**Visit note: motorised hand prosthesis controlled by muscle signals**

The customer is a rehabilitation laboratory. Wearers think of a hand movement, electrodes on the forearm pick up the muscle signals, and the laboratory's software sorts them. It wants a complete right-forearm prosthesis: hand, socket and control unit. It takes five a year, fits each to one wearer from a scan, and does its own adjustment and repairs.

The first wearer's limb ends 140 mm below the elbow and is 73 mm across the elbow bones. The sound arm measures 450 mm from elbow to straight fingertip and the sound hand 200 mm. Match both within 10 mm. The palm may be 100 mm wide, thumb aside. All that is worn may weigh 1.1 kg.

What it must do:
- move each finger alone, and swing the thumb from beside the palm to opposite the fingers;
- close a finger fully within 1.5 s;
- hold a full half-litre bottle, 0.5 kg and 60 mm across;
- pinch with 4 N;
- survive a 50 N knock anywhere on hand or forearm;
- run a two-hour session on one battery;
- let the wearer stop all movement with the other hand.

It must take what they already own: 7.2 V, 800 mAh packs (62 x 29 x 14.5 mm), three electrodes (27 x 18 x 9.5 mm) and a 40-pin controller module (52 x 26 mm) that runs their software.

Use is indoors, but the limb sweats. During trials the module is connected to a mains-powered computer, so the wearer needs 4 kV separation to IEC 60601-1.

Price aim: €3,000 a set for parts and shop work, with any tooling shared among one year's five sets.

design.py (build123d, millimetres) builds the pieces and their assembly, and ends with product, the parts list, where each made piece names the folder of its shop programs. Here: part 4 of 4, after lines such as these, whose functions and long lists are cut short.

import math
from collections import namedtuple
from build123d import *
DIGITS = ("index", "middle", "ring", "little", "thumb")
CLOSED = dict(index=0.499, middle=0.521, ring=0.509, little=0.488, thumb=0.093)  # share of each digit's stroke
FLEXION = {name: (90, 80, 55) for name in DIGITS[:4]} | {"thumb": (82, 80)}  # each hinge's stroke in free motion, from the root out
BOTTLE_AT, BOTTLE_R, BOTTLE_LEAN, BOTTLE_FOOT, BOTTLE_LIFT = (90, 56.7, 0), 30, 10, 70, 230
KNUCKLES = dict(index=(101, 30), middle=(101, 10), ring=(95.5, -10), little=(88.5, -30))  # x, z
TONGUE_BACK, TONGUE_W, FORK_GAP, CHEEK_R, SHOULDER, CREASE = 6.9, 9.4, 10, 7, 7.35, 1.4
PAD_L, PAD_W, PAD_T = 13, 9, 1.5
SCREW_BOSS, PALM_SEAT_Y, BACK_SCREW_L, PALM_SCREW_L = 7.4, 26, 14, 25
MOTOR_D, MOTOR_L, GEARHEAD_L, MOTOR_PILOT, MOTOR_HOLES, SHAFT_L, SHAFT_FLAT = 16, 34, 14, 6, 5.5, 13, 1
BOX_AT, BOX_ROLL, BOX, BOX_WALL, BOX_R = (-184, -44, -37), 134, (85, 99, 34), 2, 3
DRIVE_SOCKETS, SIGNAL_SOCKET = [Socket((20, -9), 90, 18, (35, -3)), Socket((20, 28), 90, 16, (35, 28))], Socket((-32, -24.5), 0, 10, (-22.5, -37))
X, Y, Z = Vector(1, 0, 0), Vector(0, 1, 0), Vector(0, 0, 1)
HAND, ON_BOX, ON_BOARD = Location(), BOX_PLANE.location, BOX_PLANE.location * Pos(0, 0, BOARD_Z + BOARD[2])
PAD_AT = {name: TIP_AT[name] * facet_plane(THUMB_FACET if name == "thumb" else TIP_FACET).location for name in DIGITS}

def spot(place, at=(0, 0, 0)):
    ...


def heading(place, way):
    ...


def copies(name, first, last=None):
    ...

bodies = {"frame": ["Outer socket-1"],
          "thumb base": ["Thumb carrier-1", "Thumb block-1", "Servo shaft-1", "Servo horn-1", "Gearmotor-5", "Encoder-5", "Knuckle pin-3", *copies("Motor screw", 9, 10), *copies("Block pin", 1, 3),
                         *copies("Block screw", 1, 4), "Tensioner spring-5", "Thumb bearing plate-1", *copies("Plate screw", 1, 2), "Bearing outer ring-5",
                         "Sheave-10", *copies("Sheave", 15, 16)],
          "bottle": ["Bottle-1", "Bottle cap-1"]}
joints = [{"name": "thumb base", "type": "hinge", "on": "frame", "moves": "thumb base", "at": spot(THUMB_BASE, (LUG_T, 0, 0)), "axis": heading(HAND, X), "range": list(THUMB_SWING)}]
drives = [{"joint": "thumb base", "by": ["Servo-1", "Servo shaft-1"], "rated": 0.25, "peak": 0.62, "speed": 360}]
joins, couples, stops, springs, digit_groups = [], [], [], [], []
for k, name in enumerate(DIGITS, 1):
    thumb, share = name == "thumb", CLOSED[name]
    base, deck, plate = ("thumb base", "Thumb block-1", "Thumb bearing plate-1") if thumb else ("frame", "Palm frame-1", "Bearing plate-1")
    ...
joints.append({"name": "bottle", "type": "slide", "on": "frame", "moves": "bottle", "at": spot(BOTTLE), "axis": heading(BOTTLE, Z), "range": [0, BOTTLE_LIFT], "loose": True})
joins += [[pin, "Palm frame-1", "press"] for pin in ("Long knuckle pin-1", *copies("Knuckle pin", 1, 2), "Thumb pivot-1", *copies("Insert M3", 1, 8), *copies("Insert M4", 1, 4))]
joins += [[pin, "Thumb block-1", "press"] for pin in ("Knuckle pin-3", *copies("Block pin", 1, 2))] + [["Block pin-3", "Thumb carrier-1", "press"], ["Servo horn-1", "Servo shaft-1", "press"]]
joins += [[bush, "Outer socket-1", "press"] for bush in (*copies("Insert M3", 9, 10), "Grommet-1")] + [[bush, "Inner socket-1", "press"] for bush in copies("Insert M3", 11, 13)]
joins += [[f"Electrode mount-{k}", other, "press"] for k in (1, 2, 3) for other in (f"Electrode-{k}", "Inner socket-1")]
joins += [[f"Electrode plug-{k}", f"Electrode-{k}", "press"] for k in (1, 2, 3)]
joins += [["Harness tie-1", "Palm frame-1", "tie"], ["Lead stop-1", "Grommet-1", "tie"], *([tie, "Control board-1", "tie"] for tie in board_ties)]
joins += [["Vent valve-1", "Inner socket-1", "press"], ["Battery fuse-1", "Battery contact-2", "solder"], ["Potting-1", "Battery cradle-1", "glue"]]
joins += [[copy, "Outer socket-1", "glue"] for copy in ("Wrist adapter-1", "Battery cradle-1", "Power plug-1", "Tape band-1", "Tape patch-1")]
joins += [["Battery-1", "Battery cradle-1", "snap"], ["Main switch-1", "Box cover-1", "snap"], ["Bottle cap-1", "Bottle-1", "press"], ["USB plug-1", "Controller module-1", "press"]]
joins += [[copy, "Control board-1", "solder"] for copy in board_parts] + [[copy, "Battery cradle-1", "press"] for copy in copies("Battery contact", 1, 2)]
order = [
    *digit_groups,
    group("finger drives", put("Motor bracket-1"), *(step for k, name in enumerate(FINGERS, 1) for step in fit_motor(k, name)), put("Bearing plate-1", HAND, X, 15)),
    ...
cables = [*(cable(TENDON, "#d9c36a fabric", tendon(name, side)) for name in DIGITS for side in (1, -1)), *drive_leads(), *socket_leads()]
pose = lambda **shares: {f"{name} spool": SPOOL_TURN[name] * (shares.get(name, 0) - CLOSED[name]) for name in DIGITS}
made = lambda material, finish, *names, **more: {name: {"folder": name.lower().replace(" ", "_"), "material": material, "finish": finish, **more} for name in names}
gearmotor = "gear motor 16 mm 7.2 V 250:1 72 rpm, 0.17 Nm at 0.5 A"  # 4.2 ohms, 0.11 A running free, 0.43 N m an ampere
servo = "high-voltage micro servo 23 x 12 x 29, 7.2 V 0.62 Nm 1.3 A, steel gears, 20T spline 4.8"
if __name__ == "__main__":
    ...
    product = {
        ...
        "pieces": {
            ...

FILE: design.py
            **made("brass C360", "brass", "Sheave", "Knuckle sheave"),
            **made("aluminium 6061-T6", "aluminium", "Spool", "Servo horn"),
            **made("stainless steel 303", "stainless steel", "Tensioner rod", "Knuckle pin", "Long knuckle pin", "Thumb pivot"),
            **made("spring steel", "steel", "Knuckle spring", "Middle spring", "End spring", "Thumb knuckle spring", "Thumb end spring", flexible=True),
            "Tensioner spring": {"folder": "tensioner_spring", "material": "spring steel", "finish": "steel"},
            "Motor bracket": {"folder": "motor_bracket", "material": "aluminium 5052-H32", "finish": "aluminium"},
            "Control board": {"folder": "control_board", "material": "FR4", "finish": "green plastic"},
            "Gearmotor": {"bought": gearmotor, "finish": "steel", "grams": 27,
                          "threads": [{"male": False, "d": 2, "pitch": 0.4, "from": [0, 0, z], "to": [-4, 0, z]} for z in (-MOTOR_HOLES, MOTOR_HOLES)]},
            "Gearmotor shaft": {"bought": gearmotor, "finish": "steel", "grams": 1},
            "Encoder": {"bought": "Hall sensor board 15 mm with magnet, two channels, 3.3 V 10 mA", "finish": "#1f5c34 plastic", "grams": 2},
            "Servo": {"bought": servo, "finish": "black plastic", "grams": 20},
            "Servo shaft": {"bought": servo, "finish": "steel", "grams": 1},
            **{name: {"bought": "ball bearing MR85ZZ 5 x 8 x 2.5", "finish": "steel", "grams": 0.2} for name in ("Bearing inner ring", "Bearing outer ring")},
            "Tendon knot": {"bought": "knot of 0.6 mm braided UHMWPE cord", "finish": "#c9a544 plastic", "grams": 0.1},
            "Electrode": {"bought": "myoelectric electrode 7.2 V 1 mA, 90 to 450 Hz", "finish": "#d9d4c7 plastic", "grams": 4.5},
            "Electrode plug": {"bought": "plug of an electrode lead, 3 ways", "finish": "grey plastic", "grams": 0.2},
            "Tape band": {"bought": "cloth tape, wound on", "material": "fabric", "finish": "#55565a fabric", "grams": 1},
            "Tape patch": {"bought": "strip of cloth tape, 25 wide", "material": "fabric", "finish": "#55565a fabric", "grams": 0.4},
            **{name: {"bought": "white insulating tape, wound on", "material": "PVC", "finish": "white plastic", "grams": 0.3} for name in ("Ribbon wrap", "Bundle wrap", "Lead wrap")},
            "Vent valve": {"bought": "push-in one-way valve for a 5 mm bore", "material": "silicone", "finish": "black rubber", "grams": 0.3},
            "Battery fuse": {"bought": "resetting strap fuse 2.6 A 15 V, nickel tabs", "finish": "steel", "grams": 0.4},
            "Potting": {"bought": "epoxy potting compound", "material": "resin", "finish": "black plastic", "grams": 2.2},
            "USB isolator": {"bought": "plug of a USB lead with a medical isolator, 4 kV, IEC 60601-1", "finish": "black plastic", "grams": 12},
            "Battery": {"bought": "prosthetic lithium-ion battery 7.2 V 800 mAh with protection and thermistor", "finish": "#b57f52 plastic", "grams": 51},
            "Battery cradle": {"bought": "prosthetic mounting frame with latch", "finish": "#ad774c plastic", "grams": 12},
            "Battery contact": {"bought": "spring-loaded contact pin 9 A", "material": "brass C360", "finish": "brass", "grams": 0.2},
            "Controller module": {"bought": "mbed LPC1768 controller module 7.2 V 1 W on socket strips", "finish": "#2448c8 plastic", "grams": 12},
            "Main switch": {"bought": "snap-in rocker switch 10 A", "finish": "black plastic", "grams": 4},
            **{name: {"bought": f"JST PUD {socket.ways}-way header with locking plug, 3 A", "finish": "#eee6d2 plastic", "grams": socket.ways / 10}
               for name, socket in zip(("Motor socket", "Motor and servo socket", "Signal socket"), (*DRIVE_SOCKETS, SIGNAL_SOCKET))},
            "Switch socket": {"bought": "JST XH 2-way header with plug, 3 A", "finish": "white plastic", "grams": 0.5},
            "Power socket": {"bought": "JST VH 2-way header with plug, 10 A", "finish": "white plastic", "grams": 1},
            "Power plug": {"bought": "XT60 plug and socket, 30 A", "finish": "#e9b92c plastic", "grams": 7},
            "Harness plug": {"bought": "inline plug and socket, 24 ways, 2 A", "finish": "#e8e6dc plastic", "grams": 2},
            "Small harness plug": {"bought": "inline plug and socket, 22 ways, 2 A", "finish": "#e8e6dc plastic", "grams": 1.8},
            "Service plug": {"bought": "crimp plug, 3 ways", "finish": "black plastic", "grams": 0.6},
            "White service plug": {"bought": "crimp plug, 3 ways, white", "finish": "white plastic", "grams": 0.6},
            "White lead plug": {"bought": "inline plug and socket, 9 ways, white", "finish": "white plastic", "grams": 0.8},
            "Blue lead plug": {"bought": "inline plug and socket, 9 ways, blue", "finish": "#2a55d4 plastic", "grams": 0.8},
            "USB plug": {"bought": "moulded plug of a USB lead", "finish": "black rubber", "grams": 3},
            "Grommet": {"bought": "cable grommet for an 11 mm hole", "material": "rubber", "finish": "#e9b92c rubber", "grams": 0.8},
            **{name: {"bought": "cable tie 2.5 mm", "material": "PA6", "finish": "white plastic", "grams": 0.1} for name in ("Harness tie", "Lead stop", "Board tie", "Signal tie")},
            **{name: {"bought": f"pin {size}, one end knurled", "material": "stainless steel 303", "finish": "stainless steel"} for name, size in {
                "Hinge pin": "3 x 16", "End pin": "2 x 16", "Block pin": "3 x 20"}.items()},
            **{name: {"bought": f"slotted pan head screw M3 x {length}, ISO 1580", "material": material, "finish": finish,
                      "threads": [{"male": True, "d": 3, "pitch": 0.5, "from": [0, 0, 0], "to": [0, 0, -length]}]}
               for name, length, material, finish in (("Back screw", BACK_SCREW_L, "brass C360", "brass"), ("Palm screw", PALM_SCREW_L, "stainless steel 304", "stainless steel"))},
            "Bottle": {"bought": "PET bottle 500 ml", "material": "PET", "finish": "clear", "grams": 22, "prop": True},
            "Bottle cap": {"bought": "cap of a PET bottle", "material": "PP", "finish": "white plastic", "grams": 3, "prop": True},
            **{name: {"bought": size} for name, size in {
                "Motor screw": "ISO7045 M2x4", "Set screw": "ISO4026 M2.5x4", "Bracket screw": "TAPPING 2.2x9.5", "Servo screw": "TAPPING 2.2x6.5", "Plate screw": "TAPPING 2.2x6.5",
                "Block screw": "TAPPING 2.2x9.5", "Box screw": "TAPPING 2.9x9.5", "Insert M3": "INSERT M3x5", "Insert M4": "INSERT M4x6", "Liner screw": "ISO10642 M3x8",
                "Socket screw": "ISO7045 M3x6", "Keeper pin": "ISO2338 3x8", "Sheave axle": "ISO2338 3x6", "Nose pin": "ISO2338 3x6"}.items()},
            "Wrist screw": {"bought": "ISO4762 M4x12", "material": "stainless steel 316", "finish": "stainless steel"},
        },
        "bodies": bodies, "joins": joins, "joints": joints, "stops": stops, "couples": couples, "springs": springs, "drives": drives, "cables": cables, "order": order,
        "tools": [{"on": f"Finger pad-{k}", "at": spot(PAD_AT[name], (0, 0, PAD_T)), "payload_kg": 0.1} for k, name in enumerate(DIGITS, 1)],
        "carries": [{"on": copies("Middle segment", 1, 4), "newtons": 5}],
        "show": [{"move": pose(), "seconds": 0.8},
                 {"move": {"bottle": BOTTLE_LIFT}, "seconds": 0.5},
                 {"move": pose(middle=1, ring=1, little=1) | {"thumb base": 75}, "seconds": 1},
                 {"move": pose(thumb=0.7), "seconds": 1},
                 {"move": pose(index=1, middle=1, ring=1, little=1), "seconds": 1},
                 {"move": pose() | {"thumb base": 0}, "seconds": 1},
                 {"move": pose(index=0.45, middle=0.45, thumb=0.353) | {"thumb base": -8}, "seconds": 0.6},
                 {"move": pose() | {"thumb base": 0}, "seconds": 0.6},
                 {"move": {"bottle": 0}, "seconds": 0.5},
                 {"move": pose(**CLOSED), "seconds": 0.8}],
        "stands": False, "mounted": ["Inner socket-1"],
        "spec": {"grams": 980, "volts": 7.2,
                 "work": [{"drive": f"{name} spool", "by": "motor", "out": f"{name} knuckle", "travel": FLEXION[name][0], "newtons": 320, "rated": 170} for name in ("index", "thumb")],
                 "loads": [{"joint": "index spool", "newton_metres": 0.25}, {"joint": "thumb spool", "newton_metres": 0.25},
                           *({"on": copy, "newtons": 10, "way": heading(PAD_AT[name], -Z), "at": spot(PAD_AT[name])} for name, copy in (("index", "Tip segment-1"), ("thumb", "Thumb tip-1"))),
                           {"on": "Palm frame-1", "newtons": 50, "way": heading(HAND, -Y), "at": spot(HAND, (KNUCKLES["middle"][0], CHEEK_R, 20))},
                           {"on": "Box cover-1", "newtons": 50, "way": heading(ON_BOX, -Z), "at": spot(ON_BOX, (0, 1 - BOX[1] / 2, BOX[2]))}]},
    }
